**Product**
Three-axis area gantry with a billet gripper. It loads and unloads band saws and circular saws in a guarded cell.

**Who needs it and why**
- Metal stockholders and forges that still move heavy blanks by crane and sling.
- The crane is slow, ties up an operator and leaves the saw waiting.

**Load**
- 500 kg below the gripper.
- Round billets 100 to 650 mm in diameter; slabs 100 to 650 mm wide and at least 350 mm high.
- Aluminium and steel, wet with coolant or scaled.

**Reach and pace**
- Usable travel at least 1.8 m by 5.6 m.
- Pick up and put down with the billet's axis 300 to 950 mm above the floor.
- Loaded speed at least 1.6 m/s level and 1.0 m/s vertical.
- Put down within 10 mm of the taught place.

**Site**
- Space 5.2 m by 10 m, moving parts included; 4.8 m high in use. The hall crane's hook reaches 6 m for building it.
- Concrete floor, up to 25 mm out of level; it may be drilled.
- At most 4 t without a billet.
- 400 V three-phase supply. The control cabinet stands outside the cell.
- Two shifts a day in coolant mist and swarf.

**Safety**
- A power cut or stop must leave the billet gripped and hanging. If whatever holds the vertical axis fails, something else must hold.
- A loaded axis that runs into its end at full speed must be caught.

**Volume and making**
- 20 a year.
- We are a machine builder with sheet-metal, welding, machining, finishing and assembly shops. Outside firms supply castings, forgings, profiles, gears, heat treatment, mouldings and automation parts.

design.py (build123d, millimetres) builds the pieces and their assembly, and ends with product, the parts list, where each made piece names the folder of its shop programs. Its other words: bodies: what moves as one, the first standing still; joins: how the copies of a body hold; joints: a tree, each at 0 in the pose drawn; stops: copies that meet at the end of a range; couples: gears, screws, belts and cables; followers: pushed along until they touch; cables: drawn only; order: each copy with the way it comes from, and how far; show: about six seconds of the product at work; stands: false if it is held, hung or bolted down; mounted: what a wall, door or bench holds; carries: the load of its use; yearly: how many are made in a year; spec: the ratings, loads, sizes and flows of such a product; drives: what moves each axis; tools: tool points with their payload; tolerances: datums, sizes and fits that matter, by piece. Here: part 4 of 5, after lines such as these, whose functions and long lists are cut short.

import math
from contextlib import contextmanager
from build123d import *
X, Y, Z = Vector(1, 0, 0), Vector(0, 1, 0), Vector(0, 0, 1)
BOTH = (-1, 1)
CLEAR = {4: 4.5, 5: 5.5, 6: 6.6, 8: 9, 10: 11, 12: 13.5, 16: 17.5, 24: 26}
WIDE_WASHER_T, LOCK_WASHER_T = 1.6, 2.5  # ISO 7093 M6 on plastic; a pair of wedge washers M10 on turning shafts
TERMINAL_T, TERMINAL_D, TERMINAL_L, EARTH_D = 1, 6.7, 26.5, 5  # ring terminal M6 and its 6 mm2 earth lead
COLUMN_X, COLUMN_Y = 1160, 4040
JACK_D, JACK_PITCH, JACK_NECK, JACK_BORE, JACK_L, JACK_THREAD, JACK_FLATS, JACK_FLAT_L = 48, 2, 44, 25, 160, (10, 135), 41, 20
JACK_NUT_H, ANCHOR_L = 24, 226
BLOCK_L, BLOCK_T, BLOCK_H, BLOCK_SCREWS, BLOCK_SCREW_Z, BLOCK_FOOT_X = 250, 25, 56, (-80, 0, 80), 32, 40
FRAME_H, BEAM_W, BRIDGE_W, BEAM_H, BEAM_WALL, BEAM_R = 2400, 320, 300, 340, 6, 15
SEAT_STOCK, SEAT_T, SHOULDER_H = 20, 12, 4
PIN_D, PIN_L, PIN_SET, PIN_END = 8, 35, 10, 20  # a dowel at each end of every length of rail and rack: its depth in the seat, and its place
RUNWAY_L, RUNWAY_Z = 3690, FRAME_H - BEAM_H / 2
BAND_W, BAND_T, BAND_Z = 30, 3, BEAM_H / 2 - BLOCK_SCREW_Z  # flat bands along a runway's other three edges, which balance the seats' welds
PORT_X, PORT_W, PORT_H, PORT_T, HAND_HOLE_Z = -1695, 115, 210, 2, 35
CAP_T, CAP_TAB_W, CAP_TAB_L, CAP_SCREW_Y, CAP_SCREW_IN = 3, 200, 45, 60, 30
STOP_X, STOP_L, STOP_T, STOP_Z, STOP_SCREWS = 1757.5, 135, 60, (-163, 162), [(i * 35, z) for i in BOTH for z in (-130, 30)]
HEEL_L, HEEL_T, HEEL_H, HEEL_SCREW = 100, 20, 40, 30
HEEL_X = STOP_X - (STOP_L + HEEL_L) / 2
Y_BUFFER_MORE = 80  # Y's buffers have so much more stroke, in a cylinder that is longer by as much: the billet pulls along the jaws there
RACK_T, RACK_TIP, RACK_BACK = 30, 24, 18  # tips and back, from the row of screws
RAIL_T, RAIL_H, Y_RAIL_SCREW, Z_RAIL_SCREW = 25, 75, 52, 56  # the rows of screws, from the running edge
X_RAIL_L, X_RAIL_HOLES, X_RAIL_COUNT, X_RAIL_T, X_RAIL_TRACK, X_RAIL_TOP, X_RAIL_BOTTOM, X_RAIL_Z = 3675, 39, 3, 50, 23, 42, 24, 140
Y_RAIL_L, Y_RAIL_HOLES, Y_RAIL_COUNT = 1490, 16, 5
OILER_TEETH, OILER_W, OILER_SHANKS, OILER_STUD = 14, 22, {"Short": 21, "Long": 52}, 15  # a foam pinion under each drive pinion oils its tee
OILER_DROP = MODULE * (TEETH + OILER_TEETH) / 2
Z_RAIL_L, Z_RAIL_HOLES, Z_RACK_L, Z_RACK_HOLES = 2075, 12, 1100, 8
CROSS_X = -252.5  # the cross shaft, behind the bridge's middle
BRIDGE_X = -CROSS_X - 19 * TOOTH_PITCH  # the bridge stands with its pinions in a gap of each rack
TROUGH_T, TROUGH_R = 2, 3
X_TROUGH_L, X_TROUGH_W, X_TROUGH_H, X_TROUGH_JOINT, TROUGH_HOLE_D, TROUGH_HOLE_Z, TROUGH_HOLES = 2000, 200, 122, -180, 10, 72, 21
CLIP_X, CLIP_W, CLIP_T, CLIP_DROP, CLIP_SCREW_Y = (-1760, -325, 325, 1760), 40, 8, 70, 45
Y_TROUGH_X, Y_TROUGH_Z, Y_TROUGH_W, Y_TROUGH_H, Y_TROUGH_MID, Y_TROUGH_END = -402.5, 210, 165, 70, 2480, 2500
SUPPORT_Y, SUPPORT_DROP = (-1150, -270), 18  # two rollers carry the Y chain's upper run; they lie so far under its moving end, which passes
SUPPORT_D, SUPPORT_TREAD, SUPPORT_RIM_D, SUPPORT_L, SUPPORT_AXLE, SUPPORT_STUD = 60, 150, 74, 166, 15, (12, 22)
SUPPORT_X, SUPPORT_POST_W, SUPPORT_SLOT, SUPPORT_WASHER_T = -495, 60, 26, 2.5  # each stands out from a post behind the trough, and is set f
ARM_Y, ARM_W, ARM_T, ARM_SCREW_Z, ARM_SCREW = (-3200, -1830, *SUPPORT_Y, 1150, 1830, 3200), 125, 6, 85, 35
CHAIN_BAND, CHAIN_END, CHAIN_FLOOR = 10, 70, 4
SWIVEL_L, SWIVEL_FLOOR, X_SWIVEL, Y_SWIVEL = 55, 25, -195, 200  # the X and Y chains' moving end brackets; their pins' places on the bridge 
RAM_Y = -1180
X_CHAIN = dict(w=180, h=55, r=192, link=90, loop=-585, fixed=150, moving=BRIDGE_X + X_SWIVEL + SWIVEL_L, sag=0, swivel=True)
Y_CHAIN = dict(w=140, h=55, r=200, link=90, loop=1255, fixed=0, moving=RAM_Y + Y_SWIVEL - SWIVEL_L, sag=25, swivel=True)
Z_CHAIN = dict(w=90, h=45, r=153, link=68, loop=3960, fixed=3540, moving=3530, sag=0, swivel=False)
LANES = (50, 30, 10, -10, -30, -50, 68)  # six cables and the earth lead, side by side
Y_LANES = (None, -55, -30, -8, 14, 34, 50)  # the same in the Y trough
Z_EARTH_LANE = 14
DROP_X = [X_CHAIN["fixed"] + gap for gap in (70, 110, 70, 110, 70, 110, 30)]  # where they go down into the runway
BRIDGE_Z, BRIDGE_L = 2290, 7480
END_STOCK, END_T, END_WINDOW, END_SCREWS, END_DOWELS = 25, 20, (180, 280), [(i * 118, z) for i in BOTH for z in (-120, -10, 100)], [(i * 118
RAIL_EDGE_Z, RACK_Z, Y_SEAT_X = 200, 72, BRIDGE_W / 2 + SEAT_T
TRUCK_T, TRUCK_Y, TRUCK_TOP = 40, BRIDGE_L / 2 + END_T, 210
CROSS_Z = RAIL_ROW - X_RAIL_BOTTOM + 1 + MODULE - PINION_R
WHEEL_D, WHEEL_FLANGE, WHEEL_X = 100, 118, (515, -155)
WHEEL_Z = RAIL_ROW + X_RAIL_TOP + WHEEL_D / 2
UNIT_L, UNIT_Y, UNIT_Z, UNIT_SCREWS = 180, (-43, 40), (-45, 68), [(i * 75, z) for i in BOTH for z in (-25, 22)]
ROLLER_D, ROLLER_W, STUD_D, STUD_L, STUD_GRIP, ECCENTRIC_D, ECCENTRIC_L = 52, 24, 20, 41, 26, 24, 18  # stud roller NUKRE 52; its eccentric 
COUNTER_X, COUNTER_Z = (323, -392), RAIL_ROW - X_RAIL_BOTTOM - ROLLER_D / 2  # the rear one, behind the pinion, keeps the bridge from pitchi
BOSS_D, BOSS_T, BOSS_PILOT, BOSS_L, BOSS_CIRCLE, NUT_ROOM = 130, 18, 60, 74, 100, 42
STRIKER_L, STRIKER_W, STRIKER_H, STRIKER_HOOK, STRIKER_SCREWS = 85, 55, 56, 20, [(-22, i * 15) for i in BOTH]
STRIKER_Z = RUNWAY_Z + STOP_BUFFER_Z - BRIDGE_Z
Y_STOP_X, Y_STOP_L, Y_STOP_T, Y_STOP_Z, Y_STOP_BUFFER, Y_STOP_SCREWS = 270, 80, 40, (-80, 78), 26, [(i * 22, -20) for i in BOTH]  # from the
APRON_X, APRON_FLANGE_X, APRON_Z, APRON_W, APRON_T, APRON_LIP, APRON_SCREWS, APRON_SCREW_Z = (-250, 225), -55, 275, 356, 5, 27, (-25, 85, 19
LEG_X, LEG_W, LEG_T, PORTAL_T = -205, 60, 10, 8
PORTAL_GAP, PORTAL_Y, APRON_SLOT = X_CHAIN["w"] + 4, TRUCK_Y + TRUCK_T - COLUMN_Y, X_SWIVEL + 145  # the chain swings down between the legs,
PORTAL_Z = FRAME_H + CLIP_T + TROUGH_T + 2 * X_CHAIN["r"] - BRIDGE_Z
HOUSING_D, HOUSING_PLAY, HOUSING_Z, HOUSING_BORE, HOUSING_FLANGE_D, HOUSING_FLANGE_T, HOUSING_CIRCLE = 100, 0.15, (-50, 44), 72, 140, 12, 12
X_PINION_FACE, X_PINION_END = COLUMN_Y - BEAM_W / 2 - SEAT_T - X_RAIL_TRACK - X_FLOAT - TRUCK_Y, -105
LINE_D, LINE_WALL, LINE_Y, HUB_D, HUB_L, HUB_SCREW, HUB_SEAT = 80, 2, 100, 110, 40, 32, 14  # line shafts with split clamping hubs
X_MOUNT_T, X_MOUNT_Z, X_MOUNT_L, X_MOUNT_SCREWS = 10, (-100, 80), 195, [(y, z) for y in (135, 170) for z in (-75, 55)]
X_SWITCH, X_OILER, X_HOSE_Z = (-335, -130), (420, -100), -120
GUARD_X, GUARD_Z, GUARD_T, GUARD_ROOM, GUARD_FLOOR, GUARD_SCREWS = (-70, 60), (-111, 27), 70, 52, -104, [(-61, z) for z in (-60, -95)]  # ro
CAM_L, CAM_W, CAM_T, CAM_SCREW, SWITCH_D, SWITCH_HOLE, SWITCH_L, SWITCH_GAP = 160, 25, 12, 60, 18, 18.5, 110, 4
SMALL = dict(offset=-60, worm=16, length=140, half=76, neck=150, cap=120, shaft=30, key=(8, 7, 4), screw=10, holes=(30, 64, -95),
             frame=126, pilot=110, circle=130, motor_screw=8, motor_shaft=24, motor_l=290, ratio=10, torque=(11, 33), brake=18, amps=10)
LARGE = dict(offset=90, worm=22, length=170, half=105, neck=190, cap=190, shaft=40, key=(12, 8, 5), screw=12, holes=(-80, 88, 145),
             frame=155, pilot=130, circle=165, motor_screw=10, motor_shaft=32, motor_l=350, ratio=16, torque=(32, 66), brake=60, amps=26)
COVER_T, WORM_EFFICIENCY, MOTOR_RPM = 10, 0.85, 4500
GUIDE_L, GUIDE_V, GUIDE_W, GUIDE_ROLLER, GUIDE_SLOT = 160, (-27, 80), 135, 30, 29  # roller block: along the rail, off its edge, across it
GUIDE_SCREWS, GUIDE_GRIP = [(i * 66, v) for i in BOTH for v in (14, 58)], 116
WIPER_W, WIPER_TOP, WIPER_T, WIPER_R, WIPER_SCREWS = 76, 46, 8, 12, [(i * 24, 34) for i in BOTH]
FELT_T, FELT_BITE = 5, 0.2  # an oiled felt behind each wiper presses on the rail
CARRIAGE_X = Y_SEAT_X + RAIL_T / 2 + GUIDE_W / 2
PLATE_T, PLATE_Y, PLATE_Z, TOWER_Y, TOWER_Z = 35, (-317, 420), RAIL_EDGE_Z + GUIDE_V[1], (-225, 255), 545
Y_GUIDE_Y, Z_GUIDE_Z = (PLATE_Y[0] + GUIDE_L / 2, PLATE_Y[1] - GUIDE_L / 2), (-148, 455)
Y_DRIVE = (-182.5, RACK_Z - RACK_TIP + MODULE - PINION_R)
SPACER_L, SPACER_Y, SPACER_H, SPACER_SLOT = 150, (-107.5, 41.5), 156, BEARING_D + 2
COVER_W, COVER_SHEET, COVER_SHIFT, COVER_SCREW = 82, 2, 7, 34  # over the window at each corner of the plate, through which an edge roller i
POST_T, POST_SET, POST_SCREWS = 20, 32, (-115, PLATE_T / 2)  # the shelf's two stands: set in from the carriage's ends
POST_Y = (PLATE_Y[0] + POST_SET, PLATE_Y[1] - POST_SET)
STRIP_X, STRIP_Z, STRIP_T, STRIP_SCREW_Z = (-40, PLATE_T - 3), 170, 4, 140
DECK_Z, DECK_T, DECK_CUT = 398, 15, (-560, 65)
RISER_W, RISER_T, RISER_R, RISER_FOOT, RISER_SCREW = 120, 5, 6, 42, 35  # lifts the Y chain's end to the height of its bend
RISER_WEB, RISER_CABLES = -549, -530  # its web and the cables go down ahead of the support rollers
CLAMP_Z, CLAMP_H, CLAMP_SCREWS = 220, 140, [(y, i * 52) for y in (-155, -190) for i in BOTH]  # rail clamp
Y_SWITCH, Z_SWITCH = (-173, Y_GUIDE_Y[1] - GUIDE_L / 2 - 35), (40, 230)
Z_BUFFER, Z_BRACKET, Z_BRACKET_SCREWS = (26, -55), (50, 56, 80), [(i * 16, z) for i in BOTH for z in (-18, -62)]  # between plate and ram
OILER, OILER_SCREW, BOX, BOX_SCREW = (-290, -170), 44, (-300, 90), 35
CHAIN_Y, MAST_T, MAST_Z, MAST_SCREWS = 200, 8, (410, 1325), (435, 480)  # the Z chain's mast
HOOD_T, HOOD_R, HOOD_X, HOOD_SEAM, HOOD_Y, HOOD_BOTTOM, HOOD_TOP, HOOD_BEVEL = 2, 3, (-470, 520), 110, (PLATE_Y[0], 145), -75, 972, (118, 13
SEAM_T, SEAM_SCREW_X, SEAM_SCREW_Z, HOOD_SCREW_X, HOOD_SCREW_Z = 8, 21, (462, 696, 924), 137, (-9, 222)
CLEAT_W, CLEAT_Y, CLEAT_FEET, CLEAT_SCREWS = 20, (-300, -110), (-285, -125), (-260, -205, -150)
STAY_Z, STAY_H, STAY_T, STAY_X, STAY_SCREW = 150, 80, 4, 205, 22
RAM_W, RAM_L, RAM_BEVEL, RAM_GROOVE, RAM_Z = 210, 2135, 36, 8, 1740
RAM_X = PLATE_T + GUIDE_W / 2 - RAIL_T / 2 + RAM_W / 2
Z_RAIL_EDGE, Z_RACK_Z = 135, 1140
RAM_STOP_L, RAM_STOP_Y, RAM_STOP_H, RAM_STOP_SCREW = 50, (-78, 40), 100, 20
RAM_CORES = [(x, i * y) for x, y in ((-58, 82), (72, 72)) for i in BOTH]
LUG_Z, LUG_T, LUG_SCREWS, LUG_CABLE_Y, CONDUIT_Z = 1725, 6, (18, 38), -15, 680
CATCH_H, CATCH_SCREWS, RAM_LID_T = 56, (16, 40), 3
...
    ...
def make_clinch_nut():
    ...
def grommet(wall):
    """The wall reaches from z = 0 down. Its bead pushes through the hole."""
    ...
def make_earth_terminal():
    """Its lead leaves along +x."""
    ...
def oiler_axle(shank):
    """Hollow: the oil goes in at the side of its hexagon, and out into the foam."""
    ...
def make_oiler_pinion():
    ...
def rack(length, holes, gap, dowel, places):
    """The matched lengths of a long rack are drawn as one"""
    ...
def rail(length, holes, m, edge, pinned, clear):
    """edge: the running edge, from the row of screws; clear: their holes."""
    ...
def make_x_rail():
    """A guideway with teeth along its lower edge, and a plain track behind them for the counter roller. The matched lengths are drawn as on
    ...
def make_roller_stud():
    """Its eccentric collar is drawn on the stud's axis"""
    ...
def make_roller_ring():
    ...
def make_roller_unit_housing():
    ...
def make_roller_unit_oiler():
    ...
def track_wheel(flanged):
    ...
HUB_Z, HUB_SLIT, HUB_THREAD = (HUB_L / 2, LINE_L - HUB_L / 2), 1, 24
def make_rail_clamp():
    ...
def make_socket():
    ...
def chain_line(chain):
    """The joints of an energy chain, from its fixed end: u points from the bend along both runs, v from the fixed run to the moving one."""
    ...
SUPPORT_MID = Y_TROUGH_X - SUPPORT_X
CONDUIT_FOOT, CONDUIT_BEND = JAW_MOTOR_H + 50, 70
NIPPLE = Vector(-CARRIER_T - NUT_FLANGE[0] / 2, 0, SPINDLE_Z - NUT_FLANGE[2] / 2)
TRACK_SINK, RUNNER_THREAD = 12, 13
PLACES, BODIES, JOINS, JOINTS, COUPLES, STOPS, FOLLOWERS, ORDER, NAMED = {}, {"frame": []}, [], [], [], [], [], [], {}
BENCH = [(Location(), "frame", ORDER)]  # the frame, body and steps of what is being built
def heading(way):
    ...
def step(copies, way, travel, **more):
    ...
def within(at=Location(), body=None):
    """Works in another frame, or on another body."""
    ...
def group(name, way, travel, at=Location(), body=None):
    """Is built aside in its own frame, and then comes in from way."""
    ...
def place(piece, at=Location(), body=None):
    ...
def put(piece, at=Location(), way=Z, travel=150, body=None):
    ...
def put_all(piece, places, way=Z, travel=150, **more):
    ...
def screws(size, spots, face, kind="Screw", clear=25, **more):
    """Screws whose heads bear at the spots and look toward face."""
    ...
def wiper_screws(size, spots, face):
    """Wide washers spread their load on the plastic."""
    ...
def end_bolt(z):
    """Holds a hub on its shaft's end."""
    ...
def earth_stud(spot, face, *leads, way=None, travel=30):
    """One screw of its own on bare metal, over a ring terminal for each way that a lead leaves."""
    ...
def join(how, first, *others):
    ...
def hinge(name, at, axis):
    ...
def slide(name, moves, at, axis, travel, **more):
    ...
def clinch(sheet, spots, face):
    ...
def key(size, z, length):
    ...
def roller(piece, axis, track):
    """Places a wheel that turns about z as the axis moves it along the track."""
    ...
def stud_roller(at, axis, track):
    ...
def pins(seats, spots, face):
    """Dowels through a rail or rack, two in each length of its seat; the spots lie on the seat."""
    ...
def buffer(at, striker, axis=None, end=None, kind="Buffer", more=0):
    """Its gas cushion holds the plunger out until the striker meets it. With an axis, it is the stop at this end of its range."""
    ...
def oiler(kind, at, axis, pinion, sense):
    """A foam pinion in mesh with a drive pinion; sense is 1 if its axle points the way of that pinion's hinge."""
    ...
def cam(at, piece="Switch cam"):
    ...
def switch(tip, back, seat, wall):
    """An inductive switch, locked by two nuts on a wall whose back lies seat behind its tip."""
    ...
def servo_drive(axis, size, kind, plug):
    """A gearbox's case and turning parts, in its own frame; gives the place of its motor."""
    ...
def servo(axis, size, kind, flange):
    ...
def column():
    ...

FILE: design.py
def runway_set(near):
    side, top = BEAM_W / 2, BEAM_H / 2
    with group("runway", Z, 100):
        tube = put("Near runway" if near else "Far runway")
        seats = [put("Runway seat", on((x, side, 0), Y, -X), Y) for x in row(X_RAIL_L, X_RAIL_COUNT)]
        join("weld", tube, *seats, *put_all("Stop pad", [Pos(i * STOP_X, side, z) for i in BOTH for z in STOP_PADS], Y))
        for piece, j, k in (("Upper band", -1, 1), ("Outer band", -1, -1), ("Inner band", 1, -1)):
            join("weld", tube, put(piece, Pos(0, j * (side + BAND_T / 2), k * BAND_Z), Y * j))
        put("X rail", on((0, side + SEAT_T, X_RAIL_Z), Y, -X), Y)
        screws("8x55", [(x, side + SEAT_T + X_RAIL_T - 9, X_RAIL_Z) for x in X_RAIL_SCREWS], Y)
        pins(seats, [(x, side + SEAT_T, X_RAIL_Z) for x in X_RAIL_PINS], Y)
        if near:
            earth_stud(FRAME_EARTH, -Y, X, -X, way=-X, travel=BEAM_W)
            put_all("Runway grommet", [Pos(x, y, top) for x, y in zip(DROP_X, LANES)], travel=30)
        for i in BOTH:
            with within(on((i * RUNWAY_L / 2, 0, BEAM_WALL - top), Z, Y * i)):
                with group("cap", -Y, 150):
                    clinch(put("Socket cap" if near and i < 0 else "End cap"), [(j * CAP_SCREW_Y, CAP_SCREW_IN, CAP_T) for j in BOTH], Z)
                    if near and i < 0:
                        put("Socket", way=-Y)
                        screws("4x12", [(x, -5, z) for x, _, z in SOCKET_SPOTS], -Y, "Button screw")
                        put_all("Nut M4", [on((x, CAP_T, z), Y) for x, _, z in SOCKET_SPOTS], Y, 50)
                screws("6x16", [(j * CAP_SCREW_Y, CAP_SCREW_IN, -BEAM_WALL) for j in BOTH], -Z, "Button screw")
        if near:
            put("Port plate", Pos(PORT_X, -side, 0), -Y)
            screws("5x10", [(x, y - PORT_T, z) for x, y, z in PORT_SCREWS], -Y, "Button screw")
            for x in X_CAMS:
                cam(on((x, side, X_CAM_Z), Y, X))
            put_all("Trough clip", [Pos(x, 0, top) for x in CLIP_X])
            put("Rear trough", Pos(X_TROUGH_JOINT - X_TROUGH_L / 2, 0, top + CLIP_T))
            with group("trough", Z, 150, Pos(0, 0, top + CLIP_T)):
                clinch(put("Front trough", Pos(X_TROUGH_JOINT + X_TROUGH_L / 2, 0, 0)), [(X_CHAIN["fixed"] - back, y, 0) for y, back in chain_screws(X_CHAIN)], -Z)
            screws("8x20", [(x, j * CLIP_SCREW_Y, top + CLIP_T + TROUGH_T) for x in CLIP_X for j in BOTH], Z, "Button screw")
    for j in BOTH:
        screws("8x30", [(x, j * (side + BAND_T + BLOCK_T - 9), -BAND_Z) for x in RUNWAY_FIXINGS], Y * j)


def runway_stops(near):
    for i, piece, end, striker in zip(BOTH, ("Mirrored stop plate", "Stop plate"), X_RANGE, ("Striker-2", "Striker-1") if near else ("Striker-3", "Striker-4")):
        with group("stop", Y, 100, Pos(i * STOP_X, BEAM_W / 2 + SEAT_T, 0)):
            put(piece)
            buffer(on((i * STOP_BUFFER[0], *STOP_BUFFER[1:]), X * -i), striker, near and "X", end)
        screws("12x60", [(i * STOP_X + x, BEAM_W / 2 + SEAT_T + STOP_T - 13, z) for x, z in STOP_SCREWS], Y)
    put_all("Stop heel", [Pos(i * HEEL_X, BEAM_W / 2 + BAND_T, -BAND_Z) for i in BOTH], Y, 50)
    screws("8x25", [(x, BEAM_W / 2 + BAND_T + HEEL_T - 9, -BAND_Z) for x in HEEL_SCREWS], Y)


def roller_block(at, axis, track):
    end = math.copysign(1, at.position.Y * at.position.Z)  # edge roller and wiper go on the outer end
    with group("roller block", -Z, 150, at):
        put("Roller block" if end > 0 else "Mirrored roller block")
        stud_roller(Pos(end * GUIDE_ROLLER, ROLLER_D / 2, -ROLLER_W / 2 - 1), axis, track)
        for i in BOTH:
            stud_roller(on((-end * GUIDE_ROLLER, -2, i * FACE_ROLLER), -Y), axis, track)
        with within(on((end * GUIDE_L / 2, 0, 0), X * end, Z * -end)):
            put("Rail felt")
            put("Rail wiper", Pos(0, 0, FELT_T))
            wiper_screws("6x25", [(w, v, FELT_T + WIPER_T) for w, v in WIPER_SCREWS], Z)
    with within(at):
        screws("12x140", [(u, v, GUIDE_W / 2 - GUIDE_GRIP) for u, v in GUIDE_SCREWS], -Z, clear=40)


X_SWITCH_TIP = COLUMN_Y - BEAM_W / 2 - CAM_T - SWITCH_GAP
Y_SWITCH_TIP, Z_SWITCH_TIP = BEAM_H / 2 + CAM_T + SWITCH_GAP, RAM_X - RAM_W / 2 - CAM_T - SWITCH_GAP


def carriage_body():
    put("Carriage plate")
    put("Gearbox spacer", Y_GEARBOX * Pos(0, 0, -SPACER_L), X)
    screws("10x55", spots_of(Y_GEARBOX, gearbox_screws(SMALL), 0), -X)
    put("Cheek", Pos(HOOD_SCREW_X, HOOD_Y[0] + HOOD_T, 0), -Y)
    screws("8x30", [(HOOD_SCREW_X, HOOD_Y[0] + HOOD_T + 9, z) for z in CHEEK_SCREWS], -Y)
    put_all("Roller cover", [Pos(PLATE_T, y, z) for y, z in COVERS], X, 40)
    screws("5x10", [(PLATE_T + COVER_SHEET, y, z + i * COVER_SCREW) for y, z in COVERS for i in BOTH], X, "Button screw")
    for guide in Y_GUIDES:
        roller_block(guide, "Y", "Y rail-3" if guide.position.Z > 0 else "Y rail-4")
    for guide in Z_GUIDES:
        roller_block(guide, "Z", "Z rail-1" if guide.position.Y < 0 else "Z rail-2")
    put("Rail clamp", Pos(PLATE_T, 0, CLAMP_Z), X)
    screws("10x160", [(PLATE_T + 130, y, CLAMP_Z + z) for y, z in CLAMP_SCREWS], X)
    for y, i in zip(PLATE_Y, BOTH):
        put("End strip", Pos(0, y + i * STRIP_T / 2, 0), Y * i)
        screws("6x16", [(PLATE_T / 2, y + i * STRIP_T, j * STRIP_SCREW_Z) for j in BOTH], Y * i, "Button screw")
    for bracket, striker, end in zip(Z_BRACKETS, ("Ram stop-1", "Tool flange-1"), Z_RANGE):
        with within(bracket):
            with group("bracket", X, 100):
                put("Buffer bracket")
                buffer(Pos(Z_BUFFER[0], 0, 0), striker, "Z", end)
            screws("10x60", [(Z_BRACKET[0] - 11, y, z) for y, z in Z_BRACKET_SCREWS], X)
    oiler("Long", on(Y_OILER, -X, Y), "Y", "Y pinion shaft-1", -1)
    oiler("Short", on(Z_OILER, X, Y), "Z", "Z pinion shaft-1", -1)
    switch((Z_SWITCH_TIP, *Z_SWITCH), -X, Z_SWITCH_TIP, PLATE_T)
    put("Switch bracket", Pos(0, SWITCH_FACE, SWITCH_Z), -Y, 60)
    screws("6x16", [(w - GUIDE_W / 2, SWITCH_FACE - SWITCH_T, RAIL_EDGE_Z + v) for w, v in WIPER_SCREWS], -Y, "Button screw", 50)
    switch((*Y_SWITCH, Y_SWITCH_TIP), Z, SWITCH_Z + SWITCH_PATH[0][1] + SWITCH_T / 2 - Y_SWITCH_TIP, SWITCH_T)
    put("Hood stay", on((PLATE_T, HOOD_Y[1], STAY_Z), X, -Z), X)
    screws("6x16", [(PLATE_T + STAY_T, y, z) for y, z in STAY_SCREWS], X, "Button screw")

def truck_set(side):
    face, out, track = Y * side, side * TRUCK_T, "X rail-1" if side < 0 else "X rail-2"
    with group("truck", face, 100, Pos(0, side * TRUCK_Y, 0)):
        plate = put("Near truck" if side < 0 else "Far truck")
        for x, end in zip(WHEEL_X, (1, -1)):
            with group("roller unit", Y, 100, on((x, out - side * UNIT_Y[0], WHEEL_Z), Z, X * side)):
                kind = "Flanged" if side < 0 else "Plain"
                with within(on((0, 0, 0), Y)):
                    wheel = roller(f"{kind} unit wheel", "X", track)
                step([place(f"{kind} unit housing"), place(f"{kind} unit oiler"), wheel], Z, 150)
                with within(on((end * side * UNIT_L / 2, 0, 0), Z, X * (end * side))):
                    put("Truck wiper", way=X)
                    wiper_screws("6x25", [(X_WIPER_T, y, z) for y, z in X_WIPER_SCREWS], X)
            screws("12x90", [(x + u, out + side * (UNIT_Y[1] - UNIT_Y[0] - 13), WHEEL_Z + z) for u, z in UNIT_SCREWS], face)
        for middle in COUNTER_X:
            with group("counter roller", -Z, 130, on((middle, 0, COUNTER_Z), face, X * -side)):
                put("Roller flange")
                stud_roller(Pos(0, 0, BOSS_L), "X", track)
            screws("8x30", [(middle + x, -side * (BOSS_T - 9), COUNTER_Z + z) for x, z in BOSS_SCREWS], -face)
        for end, edge in TRUCK_EDGES.items():
            with within(on((edge, out, STRIKER_Z), face, X * end)):
                put("Striker")
                screws("12x70", [(x, y, STRIKER_W - 13) for x, y in STRIKER_SCREWS], Z)
        with within(Pos(Y_STOP_X, out, TRUCK_TOP)):
            put("Buffer block", Pos(0, side * Y_STOP_T / 2, 0), face)
            screws("12x65", [(x, side * Y_STOP_T, z) for x, z in Y_STOP_SCREWS], face)
            buffer(on((0, 0, Y_STOP_BUFFER), -face), "Carriage plate-1", "Y", Y_RANGE[side > 0], "Y buffer", Y_BUFFER_MORE)
        oiler("Short", on((CROSS_X, out, CROSS_Z - OILER_DROP), face, X), "X", "X pinion-1" if side < 0 else "X pinion-2", -side)
        if side < 0:
            switch((X_SWITCH[0], TRUCK_Y - X_SWITCH_TIP, X_SWITCH[1]), Y, X_SWITCH_TIP - TRUCK_Y, TRUCK_T)
    with within(Pos(0, side * TRUCK_Y, 0)):
        join("press", plate, *put_all("Dowel 14x60", [on((x, out, z), -face) for x, z in END_DOWELS], face, 70))
        screws("16x60", [(x, out, z) for x, z in END_SCREWS], face)


X_GEARBOX = on((CROSS_X, X_GEARBOX_Y, CROSS_Z), -Y, Z)


def x_pinion_set():
    """Pinion, bearings and housing, which go into mesh through the truck."""
    inward = on((0, 0, X_PINION_FACE), -Z)
    shaft = put("X pinion", inward, body="X pinion")
    for k, (_, z, _) in enumerate(X_SEATS):
        at = inward * Pos(0, 0, z)
        step([inner := place("X bearing inner ring", at, "X pinion"), outer := place("X bearing outer ring", at)], -Z, 160)
        housing = housing if k else put("Pinion housing", way=-Z, travel=170)
        join("press", shaft, inner)
        join("press", outer, housing)
    put("Circlip 40", inward * Pos(0, 0, X_GROOVE[1]), -Z, 60, "X pinion")


def x_drive():
    """The line shafts' hubs are clamped last, with the bridge set square and both pinions on the same flanks."""
    with group("X drive", -Z, 450):
        put("Gearbox bracket", on((-BRIDGE_W / 2, 0, 0), -X, Z))
        with within(X_GEARBOX):
            flange = servo_drive("X", SMALL, "Small", Z)
            screws("10x150", [(x, y, SMALL["length"]) for x, y in gearbox_screws(SMALL)], Z)
            with group("drive shaft", -Z, 240, body="X pinion"):
                drive = put("Drive shaft")
                key(SMALL, *DRIVE_KEY)
            put("Circlip 30", Pos(0, 0, DRIVE_GROOVE[1]), Z, 70, "X pinion")
            servo("X", SMALL, "Small", flange)
    screws("8x20", [(-BRIDGE_W / 2 - X_MOUNT_T, y, z) for y, z in X_MOUNT_SCREWS], -X, "Button screw")
    for side, pinion in zip(BOTH, ("X pinion-1", "X pinion-2")):
        with within(on((CROSS_X, side * TRUCK_Y, CROSS_Z), Y * side, X)):
            with group("X pinion", -Z, 120):
                x_pinion_set()
            screws("8x30", [(x, y, -HOUSING_FLANGE_T) for x, y in HOUSING_SCREWS], -Z, clear=170)
        put("Pinion guard", Pos(CROSS_X, side * (TRUCK_Y + TRUCK_T + GUARD_T / 2), CROSS_Z), -Z, 350)
        screws("6x50", [(CROSS_X + x, side * TRUCK_Y, CROSS_Z + z) for x, z in GUARD_SCREWS], Y * -side)
        with within(on((CROSS_X, side * LINE_Y, CROSS_Z), Y * side, X * -side), "X pinion"):
            line = put("Line shaft", way=-Y, travel=300)
            for z, stub in zip(HUB_Z, (drive, pinion)):
                cap = put("Hub cap", Pos(0, 0, z), Y, 80)
                screws("10x35", [(i * HUB_SCREW, HUB_SEAT, z) for i in BOTH], Y)
                join("clamp", stub, line, cap)
    with within(on((-BRIDGE_W / 2, *X_OILER), -X, Z)):
        put("X lubricator")
        screws("6x20", [(0, i * OILER_SCREW, 8) for i in BOTH], Z)


def bridge_body():
    front = BRIDGE_W / 2
    short, long = put("Short bridge tube"), put("Long bridge tube", way=Y)
    join("weld", short, long)
    for side, tube in zip(BOTH, (short, long)):
        join("weld", tube, put("Bridge end plate", on((0, side * (TRUCK_Y - END_T / 2), 0), Z, X * side), Y * side))
    upper, lower = ([put(piece, on((front, y, 0), X, Y), X) for y in Y_RAILS] for piece in ("Upper seat", "Lower seat"))
    for tube, span in ((short, SHORT_TUBE), (long, LONG_TUBE)):
        join("weld", tube, *(seat for seat, y in zip(upper + lower, 2 * Y_RAILS) if span[0] < y + Y_RAIL_L / 2 and y - Y_RAIL_L / 2 < span[1]))
    for y in Y_RAILS:
        put_all("Y rail", [on((Y_SEAT_X, y, i * Y_ROW), X, Y * i) for i in (1, -1)], X)
    put("Y rack", on((Y_SEAT_X, 0, RACK_Z), X, Y), X)
    screws("10x30", [(Y_SEAT_X + RAIL_T - 11, y, i * Y_ROW) for i in BOTH for y in Y_RAIL_SCREWS], X)
    screws("8x35", [(Y_SEAT_X + RACK_T - 9, y, RACK_Z) for y in Y_RAIL_SCREWS], X)
    for seats, z in ((upper, Y_ROW), (upper, RACK_Z), (lower, -Y_ROW)):
        pins(seats, [(Y_SEAT_X, y, z) for y in Y_RAIL_PINS], X)
    for y in Y_CAMS:
        cam(on((Y_CAM_X, y, BEAM_H / 2), Z, Y), "Long switch cam")
    put_all("Trough arm", [on((0, y, 0), Z, -Y) for y in ARM_Y if y not in SUPPORT_Y], -X)
    put_all("Support arm", [on((0, y, 0), Z, -Y) for y in SUPPORT_Y], -X)
    screws("8x16", [(-front - ARM_T, y + i * ARM_SCREW, ARM_SCREW_Z) for y in ARM_Y for i in BOTH], -X, "Button screw")
    put_all("End trough", [on((Y_TROUGH_X, side * END_TROUGH_Y, Y_TROUGH_Z), Z, Y * side) for side in BOTH])
    with group("trough", Z, 150, on((Y_TROUGH_X, 0, Y_TROUGH_Z), Z, Y)):
        clinch(put("Middle trough"), [(Y_CHAIN["fixed"] + back, y, 0) for y, back in chain_screws(Y_CHAIN)], -Z)
        put("Trough grommet", on(X_MOTOR_EXIT, Y), Y, 30)
    screws("6x10", [(Y_TROUGH_X + i * ARM_SCREW, y, Y_TROUGH_Z + TROUGH_T) for y in ARM_Y for i in BOTH], Z, "Button screw")
    with group("carriage", Y, TRUCK_Y - RAM_Y + 400, CARRIAGE, "carriage"):
        carriage_body()
    for side in BOTH:
        truck_set(side)
    with group("portal", -Y, 100, Pos(0, -TRUCK_Y - TRUCK_T, 0)):
        apron = put("Apron")
        legs = put_all("Portal leg", [Pos(LEG_X, PORTAL_Y + i * (PORTAL_GAP + LEG_T) / 2, APRON_Z) for i in BOTH])
        join("weld", apron, *legs)
        join("weld", put("Portal top", Pos(0, PORTAL_Y, PORTAL_Z)), *legs)
        earth_stud(BRIDGE_EARTH, Z, -Y, Y)
    screws("8x20", [(x, -TRUCK_Y - TRUCK_T - APRON_T, APRON_SCREW_Z) for x in APRON_SCREWS], -Y, "Button screw")


def ram_body():
    back, seat, rail_y = -RAM_W / 2, RAIL_T - RAM_W / 2, Z_RAIL_EDGE - Z_RAIL_SCREW
    ram = put("Ram")
    put_all("Ram grommet", [on(spot, X) for spot in RAM_CABLE_HOLES], X, 30)
    put_all("Z rail", [on((seat, i * rail_y, Z_RAIL_L / 2), -X, Z * i) for i in BOTH], -X)
    screws("8x30", [(back + 9, i * rail_y, z) for i in BOTH for z in Z_RAIL_SCREWS], -X)
    put("Z rack", on((back, 0, Z_RACK_Z), -X, Z), -X)
    screws("8x35", [(back - RACK_T + 9, 0, z) for z in row(Z_RACK_L, Z_RACK_HOLES, Z_RACK_Z)], -X)
    join("press", ram, put("Dowel 12x45", on((back - RACK_T, 0, Z_RACK_Z), X), -X, 60))
    put("Ram catch", Pos(seat, -rail_y, RAM_L - CATCH_H), -X)
    screws("8x30", [(back + 9, -rail_y, RAM_L - CATCH_H + z) for z in CATCH_SCREWS], -X)
    put("Ram stop", Pos(back, 0, RAM_STOP_Z), -X)
    screws("10x50", [(back - RAM_STOP_L + 16, y, z) for y, z in RAM_STOP_SCREWS], -X)
    join("press", ram, *put_all(f"Dowel {PIN_D}x{FLANGE_DOWEL_L}", [Pos(x, y, -FLANGE_DOWEL_L / 2) for x, y in FLANGE_DOWELS], -Z, 30))
    for z in Z_CAMS:
        cam(on((back, Z_SWITCH[0], z), -X, Z))
    put("Ram lid", Pos(0, 0, RAM_L))
    screws("8x16", [(x, y, RAM_L + RAM_LID_T) for x, y in RAM_CORES[2:]], Z, "Button screw")
    put("Chain lug", Pos(-back, 0, LUG_Z), X)
    screws("6x12", [(LUG_T - back, y, LUG_SCREW_Z) for y in LUG_SCREWS], X, "Button screw")
    earth_stud(Vector(LUG_T - back, *RAM_EARTH) + Z * LUG_Z, X, Z)


def pinion_set(axis, size, kind, gearbox, steps, keyed, plug):
    """Pinion shaft and bearing go in through the plate; then gearbox, end screw and servo."""
    with within(gearbox):
        with group("pinion shaft", Z, steps[-1][1] + 20, Pos(0, 0, -steps[-1][1]), f"{axis} pinion"):
            shaft = put(f"{axis} pinion shaft")
            inner, outer = place("Bearing inner ring", Pos(0, 0, steps[1][1])), place("Bearing outer ring", Pos(0, 0, steps[1][1]), "carriage")
            step([inner, outer], Z, 400)
            key(size, *keyed)
        join("press", shaft, inner)
        join("press", outer, "Carriage plate-1")
        flange = servo_drive(axis, size, kind, plug)
        screws("10x160" if size is SMALL else "12x200", [(x, y, size["length"]) for x, y in gearbox_screws(size)], Z)
        with within(body=f"{axis} pinion"):
            end_bolt(size["length"] + COVER_T)
        servo(axis, size, kind, flange)


JAWS = {"front": Location(), "rear": Rot(0, 0, 180)}  # each is drawn on the +x side, with its rail at -y


def gripper():
    top = put("Gripper top")
    hangers = put_all("Hanger", [Pos(0, j * (TOP_W - HANGER_T) / 2, 0) for j in BOTH], -Z)
    join("weld", top, *hangers)
    hinge("spindle", (0, 0, SPINDLE_Z), X)
    hinge("jaw rotor", (0, 0, 0), Z)
    for name, turn in JAWS.items():
        with within(turn):
            slide(f"{name} jaw", f"jaw {name}", (FINGER_X + sum(RUNNER_X) / 2, -TRACK_Y, SLIDE_TOP), X, JAW_RANGE)
            runners = [place("Runner", on((FINGER_X + x, -TRACK_Y, -TOP_T), -Z, X), f"jaw {name}") for x in RUNNER_X]
            step([place("Profile rail", on((0, -TRACK_Y, -TOP_T), -Z, X)), *runners], -Z, 250)
            covered = [[x for x in TRACK_SCREWS if abs(x - FINGER_X - middle) < RUNNER_L / 2 + 8] for middle in RUNNER_X]
            screws("8x25", [(x, -TRACK_Y, TRACK_SINK - TOP_T - TRACK_T) for x in TRACK_SCREWS if x not in sum(covered, [])], -Z)
            for k, under in enumerate(covered):
                screws("8x25", [(x, -TRACK_Y, TRACK_SINK - TOP_T - TRACK_T) for x in under], -Z, aside={runner: [v * (RUNNER_L + 25) for v in heading(-X)] for runner in runners[:k + 1]})
            put("Runner stop", Pos(*RUNNER_STOP, -TOP_T), -Z)
            screws("8x25", [(x, y, 9 - TOP_T - RUNNER_STOP_H) for x, y in RUNNER_STOP_SPOTS[2:]], -Z)
            with within(Pos(FINGER_X, 0, 0), f"jaw {name}"):
                put("Jaw slide", way=-Z)
                screws("8x110", [(x, y, SLIDE_UNDER + 9) for x, y in RUNNER_SCREWS], -Z)
                screws("8x40", [(x, y, TAIL_UNDER + TAIL_SINK) for x, y in TAIL_SCREWS], -Z)
    with group("jaws", -Z, 300):
        nuts = [place(nut, turn * Pos(FINGER_X + CARRIER_SET, 0, 0), f"jaw {name}") for nut, (name, turn) in zip(("Right-hand nut", "Left-hand nut"), JAWS.items())]
        axis = Pos(0, 0, SPINDLE_Z)
        step([place("Bevel box", axis), place("Bevel input", axis, "jaw rotor"), place("Spindle", axis, "spindle"), *nuts], Z, 100)
        put("Lantern")
        for name, turn in JAWS.items():
            with within(turn * Pos(FINGER_X, 0, 0), f"jaw {name}"):
                with within(Pos(CARRIER_SET, 0, 0)):
                    put("Grease nipple", on(NIPPLE, -Z), -Z, 20)
                    put("Spindle nut carrier", way=X, travel=200)
                    screws("8x30", [(-CARRIER_T - NUT_FLANGE[0], y, z) for y, z in NUT_SCREWS], -X)
                    put("Right-hand safety nut" if name == "front" else "Left-hand safety nut", way=X, travel=200)
                    screws("8x25", [(NUT_FLANGE[0], y, z) for y, z in NUT_SCREWS], X)
                put("Finger", way=X, travel=200)
                screws("10x40", [(CARRIER_SET + 11 - CARRIER_T, y, z) for y, z in CARRIER_SCREWS], -X)
                put("Jaw bumper", Pos(POCKET_L, HEAD_SCREW_Y, 0), Y)
                screws("16x40", [(FINGER_T - 17, HEAD_SCREW_Y, z) for z in HEAD_SCREW_Z], X)
                with group("pad", -X, 150):
                    put("Jaw pad")
                    for insert in INSERTS:
                        with within(insert):
                            put("Jaw insert", travel=40)
                            screws("8x20", [(i * INSERT_SCREW, 0, INSERT_T - INSERT_SINK) for i in BOTH], Z)
                screws("16x80", [(JAW_PAD_GRIP, 0, z) for z in JAW_PAD_SCREWS], X, clear=FINGER_T)
    screws("8x60", [(x, y, -9) for x, y in BEVEL_SCREWS], Z)
    put("Centring ring", travel=60)
    put("Coupling", travel=80, body="jaw rotor")
    for (name, turn), hanger in zip(JAWS.items(), hangers):
        with within(turn * Pos(FINGER_X, 0, 0), f"jaw {name}"):
            screws("12x70", [(x, SLIDE_Y[0] + 14, z) for x, z in RIB_SCREWS], -Y)
            screws("16x45", [(FINGER_T - 17, -HEAD_SCREW_Y, z) for z in HEAD_SCREW_Z], X)
        with within(turn):
            with group("gripper side", -Y, 60, Pos(0, -TOP_W / 2, 0)):
                put("Gripper side")
                put("Wear strip", Pos(0, 0, SLIDER_SCREW[1]), Y)
                screws("8x30", [(i * SLIDER_SCREW[0], -SIDE_T, SLIDER_SCREW[1]) for i in BOTH], -Y)
            join("press", hanger, *put_all("Dowel 8x24", [on((x, -TOP_W / 2 - SIDE_T, z), Y) for x, z in SIDE_DOWELS], -Y, 40))
            screws("12x25", [(x, -TOP_W / 2 - SIDE_T, z) for x, z in SIDE_SCREWS], -Y)


def hood():
    across, left, right = Rot(0, 0, -90), Pos(0, HOOD_Y[0], 0), Pos(0, HOOD_Y[1], 0)
    with group("rear shell", Z, 1250):
        wrap = put("Rear hood wrap", across)
        join("weld", wrap, put("Rear hood left side", left, -Y), put("Rear hood right side", right, Y))
        put("Seam strip", Pos(HOOD_SEAM, HOOD_Y[0] + HOOD_T, 0), Y)
        screws("8x10", [(HOOD_SEAM - SEAM_SCREW_X, HOOD_Y[0], z) for z in SEAM_SCREW_Z], -Y, "Button screw")
    screws("6x16", [(HOOD_X[0], y, CLEAT_Z) for y in CLEAT_SCREWS], -X, "Button screw")
    with group("front shell", X, 450):
        wrap = put("Front hood wrap", across)
        join("weld", wrap, put("Front hood left side", left, -Y), side := put("Front hood right side", right, Y))
        clinch(side, [(STAY_X, HOOD_Y[1] - HOOD_T, z) for _, z in STAY_SCREWS], -Y)
    screws("8x10", [(HOOD_SEAM + SEAM_SCREW_X, HOOD_Y[0], z) for z in SEAM_SCREW_Z], -Y, "Button screw")
    screws("8x20", [(HOOD_SCREW_X, HOOD_Y[0], z) for z in HOOD_SCREW_Z], -Y, "Button screw")
    screws("6x10", [(STAY_X, HOOD_Y[1] + STAY_T, z) for _, z in STAY_SCREWS], Y, "Button screw")


def support_rollers():
    for k, y in enumerate(SUPPORT_Y, 1):
        with within(on((SUPPORT_X, y, SUPPORT_Z), X, Y)):
            hinge(name := f"support roller {k}", (0, 0, SUPPORT_MID), Z)
            step([place("Support axle"), place("Support roller", body=name)], Z, SUPPORT_STUD[1] + 10)
            put("Washer M12", on((0, 0, -ARM_T), -Z), -Z, 30)
            put("Nut M12", on((0, 0, -ARM_T - SUPPORT_WASHER_T), -Z), -Z, 30)


def chain_set(axis, chain, frame, moving, *moves):
    """The chain's frame has its origin where the fixed run meets the bend; moves lead from its place outward."""
    ends = chain_line(chain)[0], chain_line(chain)[-1]
    with within(frame):
        parts = [place(f"{axis} chain anchor"), place(f"{axis} energy chain", body=moving)]
        BENCH[-1][2].append({"put": parts, "path": [[v * move.length for v in heading(move.normalized())] for move in moves]})
        for (u, v), body in zip(ends, (None, moving)):
            with within(body=body):
                screws("6x10", [(u - back, v - chain["h"] / 2 + CHAIN_FLOOR, z) for z, back in chain_screws(chain, moving=bool(body))], Y, "Button screw")


BRIDGE, CARRIAGE = Pos(BRIDGE_X, 0, BRIDGE_Z), Pos(CARRIAGE_X, RAM_Y, 0)
RAM, GRIPPER = Pos(RAM_X, 0, RAM_Z - BRIDGE_Z), Pos(GRIPPER_X, 0, -FLANGE_T)
RUNWAYS = {side: Pos(0, side * COLUMN_Y, RUNWAY_Z) * Rot(0, 0, 90 + 90 * side) for side in BOTH}
X_CHAIN_Z, Y_CHAIN_Z = FRAME_H + CLIP_T + TROUGH_T + X_CHAIN["h"] / 2, Y_TROUGH_Z + TROUGH_T + Y_CHAIN["h"] / 2
X_CHAIN_AT = on((X_CHAIN["loop"], -COLUMN_Y, X_CHAIN_Z), -Y, X)
Y_CHAIN_AT = on((Y_TROUGH_X, Y_CHAIN["loop"], Y_CHAIN_Z), -X, -Y)
Z_CHAIN_AT = on((Z_CHAIN["h"] / 2, CHAIN_Y, Z_CHAIN["loop"] - BRIDGE_Z), -Y, -Z)

def build():
    for side in BOTH:
        for i in BOTH:
            with within(Pos(i * COLUMN_X, side * COLUMN_Y, 0) * Rot(0, 0, 90 + 90 * side)):
                column()
        with within(RUNWAYS[side]):
            runway_set(near=side < 0)
    slide("X", "bridge", (BRIDGE_X, 0, BRIDGE_Z), X, X_RANGE)
    with group("bridge", X, 2700, BRIDGE, "bridge"):
        bridge_body()
    for side in BOTH:
        with within(RUNWAYS[side]):
            runway_stops(near=side < 0)
    with within(BRIDGE, "bridge"):
        slide("Y", "carriage", (Y_SEAT_X + RAIL_T / 2, RAM_Y, 0), Y, Y_RANGE)
        x_drive()
    with within(BRIDGE * CARRIAGE, "carriage"):
        slide("Z", "ram", (RAM_X - RAM_W / 2 + RAIL_T / 2, 0, sum(Z_GUIDE_Z) / 2), Z, Z_RANGE)
        pinion_set("Y", SMALL, "Small", Y_GEARBOX, Y_SHAFT_STEPS, Y_SHAFT_KEY, -Z)
        with group("ram", Z, 1500, RAM, "ram"):
            ram_body()
        pinion_set("Z", LARGE, "Large", Z_GEARBOX, Z_SHAFT_STEPS, Z_SHAFT_KEY, Z)
        with within(RAM, "ram"):
            put("Tool flange", way=-Z, travel=100)
            screws("16x55", [(x, y, 20 - FLANGE_T) for x, y in RAM_CORES], -Z)
            with group("gripper", -Z, 100, GRIPPER):
                gripper()
            screws("12x55", [(x, y, 0) for x, y in FLANGE_SCREWS], Z)
            with within(Pos(GRIPPER_X, 0, 0)):
                step([place("Jaw motor case"), place("Jaw motor rotor", body="jaw rotor")], Z, 110)
                screws("8x30", [(x, y, 14) for x, y in JAW_MOTOR_SCREWS], Z)
                put("Conduit", way=X)
            screws("6x16", [(RAM_W / 2 + 8, y, z) for y, z in CONDUIT_SCREWS], X, "Button screw", 10)
        for piece in ("Post foot", "Shelf post", "Shelf arm"):
            put_all(piece, [Pos(0, y, 0) for y in POST_Y])
        with group("shelf", Z, 700, Pos(0, 0, DECK_Z + DECK_T)):
            put("Shelf", Pos(0, 0, -DECK_T))
            put("Hood cleat", Pos(CLEAT_X, 0, CLEAT_W / 2))
            screws("6x30", [(CLEAT_X, y, CLEAT_W) for y in CLEAT_FEET], Z)
            put("Lubricator", Pos(*OILER, 0))
            screws("6x20", [(OILER[0], OILER[1] + i * OILER_SCREW, 8) for i in BOTH], Z)
            put("Distributor", Pos(*BOX, 0))
            screws("6x16", [(BOX[0] + i * BOX_SCREW, BOX[1] - 42 * i, 5) for i in BOTH], Z, "Button screw", 80)
        screws("10x150", [(x, y, DECK_Z + DECK_T) for x in POST_SCREWS for y in POST_Y], Z)
        put("Chain mast", Pos(0, CHAIN_Y, 0), -X)
        screws("10x35", [(-MAST_T, CHAIN_Y, z) for z in MAST_SCREWS], -X)
        hood()
        earth_stud((*CARRIAGE_EARTH, DECK_Z + DECK_T), Z, -X, Y)
        chain_set("Z", Z_CHAIN, Z_CHAIN_AT, "ram", Z * -400)
    with within(BRIDGE, "bridge"):
        support_rollers()
        with within(CARRIAGE * Pos(0, 0, DECK_Z + DECK_T), "carriage"):
            put("Chain riser", on((0, RISER_Y, 0), Z, -Y))
            screws("6x16", [(x, y, RISER_T) for x, y in RISER_SCREWS], Z, "Button screw")
        chain_set("Y", Y_CHAIN, Y_CHAIN_AT, "carriage", Y * 400)
    chain_set("X", X_CHAIN, X_CHAIN_AT, "bridge", Y * 6, X * -500, Y * 300)
    with within(BRIDGE * CARRIAGE * RAM * GRIPPER, "ram"):
        slide("billet", "billet", (0, 0, BILLET_Z), Z, (-SET_DOWN, 0), loose=True, after={"front jaw": JAW_CLEAR})
        put("Billet", Pos(0, BILLET_Y, BILLET_Z), -Y, 900, "billet")


build()


# ---------------------------------------------------------------- cables

FRAMES = {"frame": Location(), "bridge": BRIDGE, "carriage": BRIDGE * CARRIAGE, "ram": BRIDGE * CARRIAGE * RAM}


def leg(body, *corners, at=Location(), radius=None):
    return [(body, (FRAMES[body] * at * Pos(*corner)).position, radius) for corner in corners]


def cable(d, corners, finish="black rubber"):
    """Straight from corner to corner, and round each at a little over three diameters."""
    ways = [(b[1] - a[1]).normalized() for a, b in zip(corners, corners[1:])]
    through = []
    for (body, p, radius), a, b in zip(corners, ways[:1] + ways, ways + ways[-1:]):
        lead = (radius or 3.1 * d) * math.tan(math.radians(a.get_angle(b)) / 2)
        for spot, way in ((p - a * lead, a), (p + b * lead, b)):
            if not through or math.dist(through[-1][1], spot) > 1:
                through.append([body, list(spot), list(way)])
    return {"d": d, "finish": finish, "through": through}


def through_chain(chain, at, fixed, moving, lane):
    r, line, frame = chain["r"], chain_line(chain), FRAMES[moving].inverse() * FRAMES[fixed] * at
    joints = [(u, v, lane) for u, v in line[:-1] if u > 0 and v > r]
    sagging = [(10, 2 * r, lane), *joints[2:-2:3], joints[-1]] if chain["sag"] else []
    return leg(fixed, (line[0][0] - CHAIN_END / 2, 0, lane), at=at) + leg(moving, (-r, 0, lane), (-r, 2 * r, lane), at=frame, radius=r) + leg(moving, *sagging, at=frame)


def off_portal(lane, turn, side, drop, foot):
    """Out of the X chain, round the end of its band, and down behind the portal's inner leg."""
    top, x, y = PORTAL_Z + X_CHAIN["h"] / 2, X_SWIVEL + SWIVEL_L + turn, side - COLUMN_Y
    return leg("bridge", (x, lane - COLUMN_Y, top), (x, y, top), (drop, y, top - 100), (drop, y, foot))


def to_bridge(k):
    """From the socket through the near runway and the X chain, and across the apron."""
    y, x = LANES[k] - COLUMN_Y, LEG_X - 45 + 15 * k
    return (leg("frame", (15 - RUNWAY_L / 2, y, RUNWAY_Z), (DROP_X[k], y, RUNWAY_Z), (DROP_X[k], y, X_CHAIN_Z)) + through_chain(X_CHAIN, X_CHAIN_AT, "frame", "bridge", -LANES[k])
            + off_portal(LANES[k], 12 + 12 * k, 116 + 16 * (k % 2), x, APRON_Z + 20) + leg("bridge", (x, -TRUCK_Y - TRUCK_T, APRON_Z + 20)))


def to_trough(k):
    x = Y_TROUGH_X + Y_LANES[k]
    return to_bridge(k) + leg("bridge", (x, 150 - TRUCK_Y, APRON_Z + 20), (x, 350 - TRUCK_Y, Y_CHAIN_Z))


def off_riser(k, y, drop=RISER_CABLES):
    """Through the Y chain, forward from its end over the support rollers, and down to the shelf."""
    top = SHELF_LANE + RISER_H
    return through_chain(Y_CHAIN, Y_CHAIN_AT, "bridge", "carriage", -Y_LANES[k]) + leg("carriage", (Y_CHAIN_X + Y_LANES[k], y, top), (drop, y, top), (drop, y, SHELF_LANE))


def to_shelf(k, y):
    return to_trough(k) + off_riser(k, y)


def plug(body, gearbox, size, side):
    """The straight way into a servo's plug."""
    at = gearbox * on((size["offset"], size["neck"], size["length"] / 2), Y, side)
    return leg(body, *((size["frame"] / 2 + out, 0, size["motor_l"] - 22) for out in (120, 0)), at=at)


SHELF_LANE, BOX_FRONT, OILER_TOP = DECK_Z + DECK_T + Y_CHAIN["h"] / 2, BOX[0] + 50, DECK_Z + DECK_T + 140
X_MOTOR_LANE, Y_MOTOR_Y = Y_TROUGH_X + Y_LANES[1], Y_DRIVE[0] + SMALL["offset"]
Y_HOSE_X, Z_HOSE_X = -OILER_SHANKS["Long"] / 2, PLATE_T + OILER_SHANKS["Short"] / 2
Z_RUN_X, LUG_HOLE = Z_CHAIN["h"] / 2 + 2 * Z_CHAIN["r"] - RAM_X, (LUG_CABLE_Y, LUG_SCREW_Z)
CABLES = [
    cable(5, to_bridge(0) + leg("bridge", *((X_SWITCH[0] + shift, 55 - TRUCK_Y, z) for shift, z in ((30, APRON_Z + 20), (30, 170), (0, 120), (0, X_SWITCH[1]))), (X_SWITCH[0], SWITCH_L - X_SWITCH_TIP, X_SWITCH[1]))),
    cable(12, to_trough(1) + leg("bridge", *((x, X_MOTOR_EXIT[0], Y_TROUGH_Z + X_MOTOR_EXIT[2]) for x in (X_MOTOR_LANE, X_MOTOR_LANE - 140))) + plug("bridge", X_GEARBOX, SMALL, Z)),
    cable(12, to_shelf(2, -76) + leg("carriage", (-415, -76, SHELF_LANE), (-415, Y_MOTOR_Y, SHELF_LANE)) + plug("carriage", Y_GEARBOX, SMALL, -Z)),
    cable(15, to_shelf(3, -54) + leg("carriage", (-375, -54, SHELF_LANE)) + plug("carriage", Z_GEARBOX, LARGE, Z)),
    cable(9, to_shelf(4, -32) + leg("carriage", (-420, -32, SHELF_LANE), (-420, 68, SHELF_LANE), (BOX[0] - 50, 68, SHELF_LANE))),
    cable(10, to_shelf(5, -12) + leg("carriage", (RISER_CABLES, CHAIN_Y, SHELF_LANE), (-70, CHAIN_Y, SHELF_LANE), (-70, CHAIN_Y, MAST_SLOT[0]), (Z_CHAIN["h"] / 2, CHAIN_Y, MAST_SLOT[1]))
          + through_chain(Z_CHAIN, Z_CHAIN_AT, "carriage", "ram", 0)
          + leg("ram", (Z_RUN_X, CHAIN_Y, LUG_SCREW_Z), (Z_RUN_X, *LUG_HOLE), (30, *LUG_HOLE), (30, 0, CONDUIT_Z))
          + leg("ram", (GRIPPER_X, 0, CONDUIT_Z), (GRIPPER_X, 0, JAW_MOTOR_H), radius=CONDUIT_BEND)),
    cable(5, leg("carriage", (BOX_FRONT, 112, SHELF_LANE), (-195, 112, SHELF_LANE), (-195, 112, 350), (*Y_SWITCH, 350), (*Y_SWITCH, Y_SWITCH_TIP + SWITCH_L))),
    cable(5, leg("carriage", (BOX_FRONT, BOX[1], SHELF_LANE), (-200, BOX[1], SHELF_LANE), (-200, BOX[1], Z_SWITCH[1]), (-120, *Z_SWITCH), (Z_SWITCH_TIP - SWITCH_L, *Z_SWITCH))),
    cable(6, leg("carriage", (BOX_FRONT, 68, 458), (-225, 68, 458), (-225, -262, 458), (135, -262, 458), (135, -262, CLAMP_Z), (135, -205, CLAMP_Z))),
    cable(4, leg("carriage", (*OILER, OILER_TOP), (*OILER, OILER_TOP + 40), (-200, -50, OILER_TOP + 40), (Z_HOSE_X, 0, OILER_TOP + 40), (Z_HOSE_X, 0, Z_OILER[2]), (Z_HOSE_X, Z_OILER[1] + 9.5, Z_OILER[2])), "clear plastic"),
    cable(4, leg("carriage", (OILER[0] + 36, OILER[1], 478), (-205, OILER[1], 478), (-205, -120, 260), (Y_HOSE_X, -120, 260), (Y_HOSE_X, -120, Y_OILER[2]), (Y_HOSE_X, Y_OILER[1] + 9.5, Y_OILER[2])), "clear plastic"),
    cable(5, leg("carriage", (OILER[0], BOX[1] - 32, SHELF_LANE), (OILER[0], OILER[1] + 33, SHELF_LANE))),
]


def terminal(body, stud, face, way, k):
    """The straight way into the kth terminal on an earth stud."""
    return leg(body, *(Vector(stud) + face * (k * TERMINAL_T + TERMINAL_D / 2) + way * (TERMINAL_L + out) for out in (20, 0)))


FRAME_STUD, BRIDGE_STUD = Vector(FRAME_EARTH) + RUNWAYS[-1].position, Vector(BRIDGE_EARTH) - Y * (TRUCK_Y + TRUCK_T)
CARRIAGE_STUD, RAM_STUD = Vector(*CARRIAGE_EARTH, DECK_Z + DECK_T), Vector(RAM_W / 2 + LUG_T, *RAM_EARTH) + Z * LUG_Z
EARTH_Y, EARTH_LANE, EARTH_MAST = LANES[-1] - COLUMN_Y, Y_TROUGH_X + Y_LANES[-1], CHAIN_Y + Z_EARTH_LANE
CABLES += [cable(EARTH_D, corners) for corners in (
    leg("frame", *((x - RUNWAY_L / 2, 40 - COLUMN_Y, RUNWAY_Z - 10) for x in (15, 55))) + terminal("frame", FRAME_STUD, -Y, -X, 1),
    terminal("frame", FRAME_STUD, -Y, X, 0)[::-1] + leg("frame", (PORT_X + 200, EARTH_Y, RUNWAY_Z), (DROP_X[-1], EARTH_Y, RUNWAY_Z), (DROP_X[-1], EARTH_Y, X_CHAIN_Z))
    + through_chain(X_CHAIN, X_CHAIN_AT, "frame", "bridge", -LANES[-1]) + off_portal(LANES[-1], 5, 108, BRIDGE_STUD.X, APRON_Z + TERMINAL_D / 2) + terminal("bridge", BRIDGE_STUD, Z, -Y, 0),
    terminal("bridge", BRIDGE_STUD, Z, Y, 1)[::-1] + leg("bridge", (BRIDGE_STUD.X, -TRUCK_Y, APRON_Z + 20), (EARTH_LANE, 190 - TRUCK_Y, APRON_Z + 20), (EARTH_LANE, 350 - TRUCK_Y, Y_CHAIN_Z))
    + off_riser(-1, CARRIAGE_STUD.Y, RISER_WEB + RISER_T / 2) + terminal("carriage", CARRIAGE_STUD, Z, -X, 0),
    terminal("carriage", CARRIAGE_STUD, Z, Y, 1)[::-1]
    + leg("carriage", (CARRIAGE_STUD.X, EARTH_MAST, CARRIAGE_STUD.Z + 5), (-420, EARTH_MAST, SHELF_LANE), (-70, EARTH_MAST, SHELF_LANE), (-70, EARTH_MAST, MAST_SLOT[0]), (Z_CHAIN["h"] / 2, EARTH_MAST, MAST_SLOT[1]))
    + through_chain(Z_CHAIN, Z_CHAIN_AT, "carriage", "ram", -Z_EARTH_LANE) + leg("ram", (Z_RUN_X, EARTH_MAST, LUG_Z + 100)) + terminal("ram", RAM_STUD, X, Z, 0))]


def x_hose(side):
    """From the X lubricator along the bridge's back, through the truck, and up into an oiler's axle."""
    outlet, wall, end = -BRIDGE_W / 2 - 65, -BRIDGE_W / 2 - 3, side * (TRUCK_Y + TRUCK_T + X_HOSE_Y)
    return leg("bridge", *((outlet, X_OILER[0] + side * out, X_OILER[1]) for out in (36, 80)), (wall, X_OILER[0] + side * 180, X_HOSE_Z), (wall, side * (TRUCK_Y - 200), X_HOSE_Z),
               (CROSS_X, side * (TRUCK_Y - 60), X_HOSE_Z), (CROSS_X, end, X_HOSE_Z), (CROSS_X, end, CROSS_Z - OILER_DROP - 8.5))


CABLES += [cable(4, x_hose(side), "clear plastic") for side in BOTH]


def copies(name, piece):
    return [at * piece for at in PLACES[name]]


if __name__ == "__main__":
    assembly = Compound(children=[
        *copies("Anchor", ring(24, 0, (-ANCHOR_L, 0))),  # Anchor
        *copies("Floor pad", make_floor_pad()),  # Floor pad
        *copies("Base plate", make_base_plate()),  # Base plate
        *copies("Side panel", make_side_panel()),  # Side panel
        *copies("Outer panel", make_outer_panel()),  # Outer panel
        *copies("Inner panel", make_inner_panel()),  # Inner panel
        *copies("Column shaft", make_column_shaft()),  # Column shaft
        *copies("Column bulkhead", make_column_bulkhead()),  # Column bulkhead
        *copies("Head plate", make_head_plate()),  # Head plate
        *copies("Gusset", make_gusset()),  # Gusset
        *copies("Levelling screw", make_levelling_screw()),  # Levelling screw
        *copies("Levelling nut", hexagon(75, JACK_NUT_H, JACK_D)),  # Levelling nut
        *copies("Saddle plate", make_saddle_plate()),  # Saddle plate
        *copies("Jack stud", ring(24, 0, (-140, 0))),  # Jack stud
        *copies("Jam nut", hexagon(36, 12, 24)),  # Jam nut
        *copies("Fixing block", make_fixing_block()),  # Fixing block
        *copies("Near runway", make_near_runway()),  # Near runway
        *copies("Runway seat", make_runway_seat()),  # Runway seat
        *copies("Stop pad", make_stop_pad()),  # Stop pad
        *copies("Upper band", make_upper_band()),  # Upper band
        *copies("Outer band", make_outer_band()),  # Outer band
        *copies("Inner band", make_inner_band()),  # Inner band
        *copies("Stop heel", make_stop_heel()),  # Stop heel
        *copies("X rail", make_x_rail()),  # X rail
        *copies("Earth terminal", make_earth_terminal()),  # Earth terminal
        *copies("Runway grommet", grommet(BEAM_WALL)),  # Runway grommet
        *copies("Socket cap", make_socket_cap()),  # Socket cap
        *copies("Clinch nut", make_clinch_nut()),  # Clinch nut
        *copies("Socket", make_socket()),  # Socket
        *copies("End cap", make_end_cap()),  # End cap
        *copies("Port plate", make_port_plate()),  # Port plate
        *copies("Switch cam", make_switch_cam()),  # Switch cam
        *copies("Long switch cam", make_long_switch_cam()),  # Long switch cam
        *copies("Trough clip", make_trough_clip()),  # Trough clip
        *copies("Rear trough", make_rear_trough()),  # Rear trough
        *copies("Front trough", make_front_trough()),  # Front trough
        *copies("Far runway", make_far_runway()),  # Far runway
        *copies("Short bridge tube", make_short_bridge_tube()),  # Short bridge tube
        *copies("Long bridge tube", make_long_bridge_tube()),  # Long bridge tube
        *copies("Bridge end plate", make_bridge_end_plate()),  # Bridge end plate
        *copies("Upper seat", make_upper_seat()),  # Upper seat
        *copies("Lower seat", make_lower_seat()),  # Lower seat
        *copies("Y rail", rail(Y_RAIL_L, Y_RAIL_HOLES, 10, Y_RAIL_SCREW, pinned=True, clear=CLEAR[10])),  # Y rail
        *copies("Y rack", rack(Y_RAIL_COUNT * Y_RAIL_L, len(Y_RAIL_SCREWS), RAM_Y + Y_DRIVE[0], PIN_D, Y_RAIL_PINS)),  # Y rack
        *copies("Trough arm", make_trough_arm()),  # Trough arm
        *copies("Support arm", make_support_arm()),  # Support arm
        *copies("End trough", make_end_trough()),  # End trough
        *copies("Middle trough", make_middle_trough()),  # Middle trough
        *copies("Trough grommet", grommet(TROUGH_T)),  # Trough grommet
        *copies("Carriage plate", make_carriage_plate()),  # Carriage plate
        *copies("Gearbox spacer", make_gearbox_spacer()),  # Gearbox spacer
        *copies("Cheek", make_cheek()),  # Cheek
        *copies("Roller cover", make_roller_cover()),  # Roller cover
        *copies("Roller block", make_roller_block()),  # Roller block
        *copies("Mirrored roller block", make_mirrored_roller_block()),  # Mirrored roller block
        *copies("Roller stud", make_roller_stud()),  # Roller stud
        *copies("Roller ring", make_roller_ring()),  # Roller ring
        *copies("Roller nut", hexagon(30, 10, STUD_D)),  # Roller nut
        *copies("Rail wiper", make_rail_wiper()),  # Rail wiper
        *copies("Rail felt", make_rail_felt()),  # Rail felt
        *copies("Wide washer", ring(18, 6.4, (0, WIDE_WASHER_T))),  # Wide washer
        *copies("Rail clamp", make_rail_clamp()),  # Rail clamp
        *copies("End strip", make_end_strip()),  # End strip
        *copies("Buffer bracket", make_buffer_bracket()),  # Buffer bracket
        *copies("Long oiler axle", oiler_axle(OILER_SHANKS["Long"])),  # Long oiler axle
        *copies("Short oiler axle", oiler_axle(OILER_SHANKS["Short"])),  # Short oiler axle
        *copies("Oiler pinion", make_oiler_pinion()),  # Oiler pinion
        *copies("Limit switch", ring(SWITCH_D, 0, (0, SWITCH_L))),  # Limit switch
        *copies("Switch nut", hexagon(24, 4, SWITCH_D)),  # Switch nut
        *copies("Switch bracket", make_switch_bracket()),  # Switch bracket
        *copies("Hood stay", make_hood_stay()),  # Hood stay
        *copies("Near truck", make_near_truck()),  # Near truck
        *copies("Flanged unit wheel", track_wheel(flanged=True)),  # Flanged unit wheel
        *copies("Flanged unit housing", make_roller_unit_housing()),  # Flanged unit housing
        *copies("Flanged unit oiler", make_roller_unit_oiler()),  # Flanged unit oiler
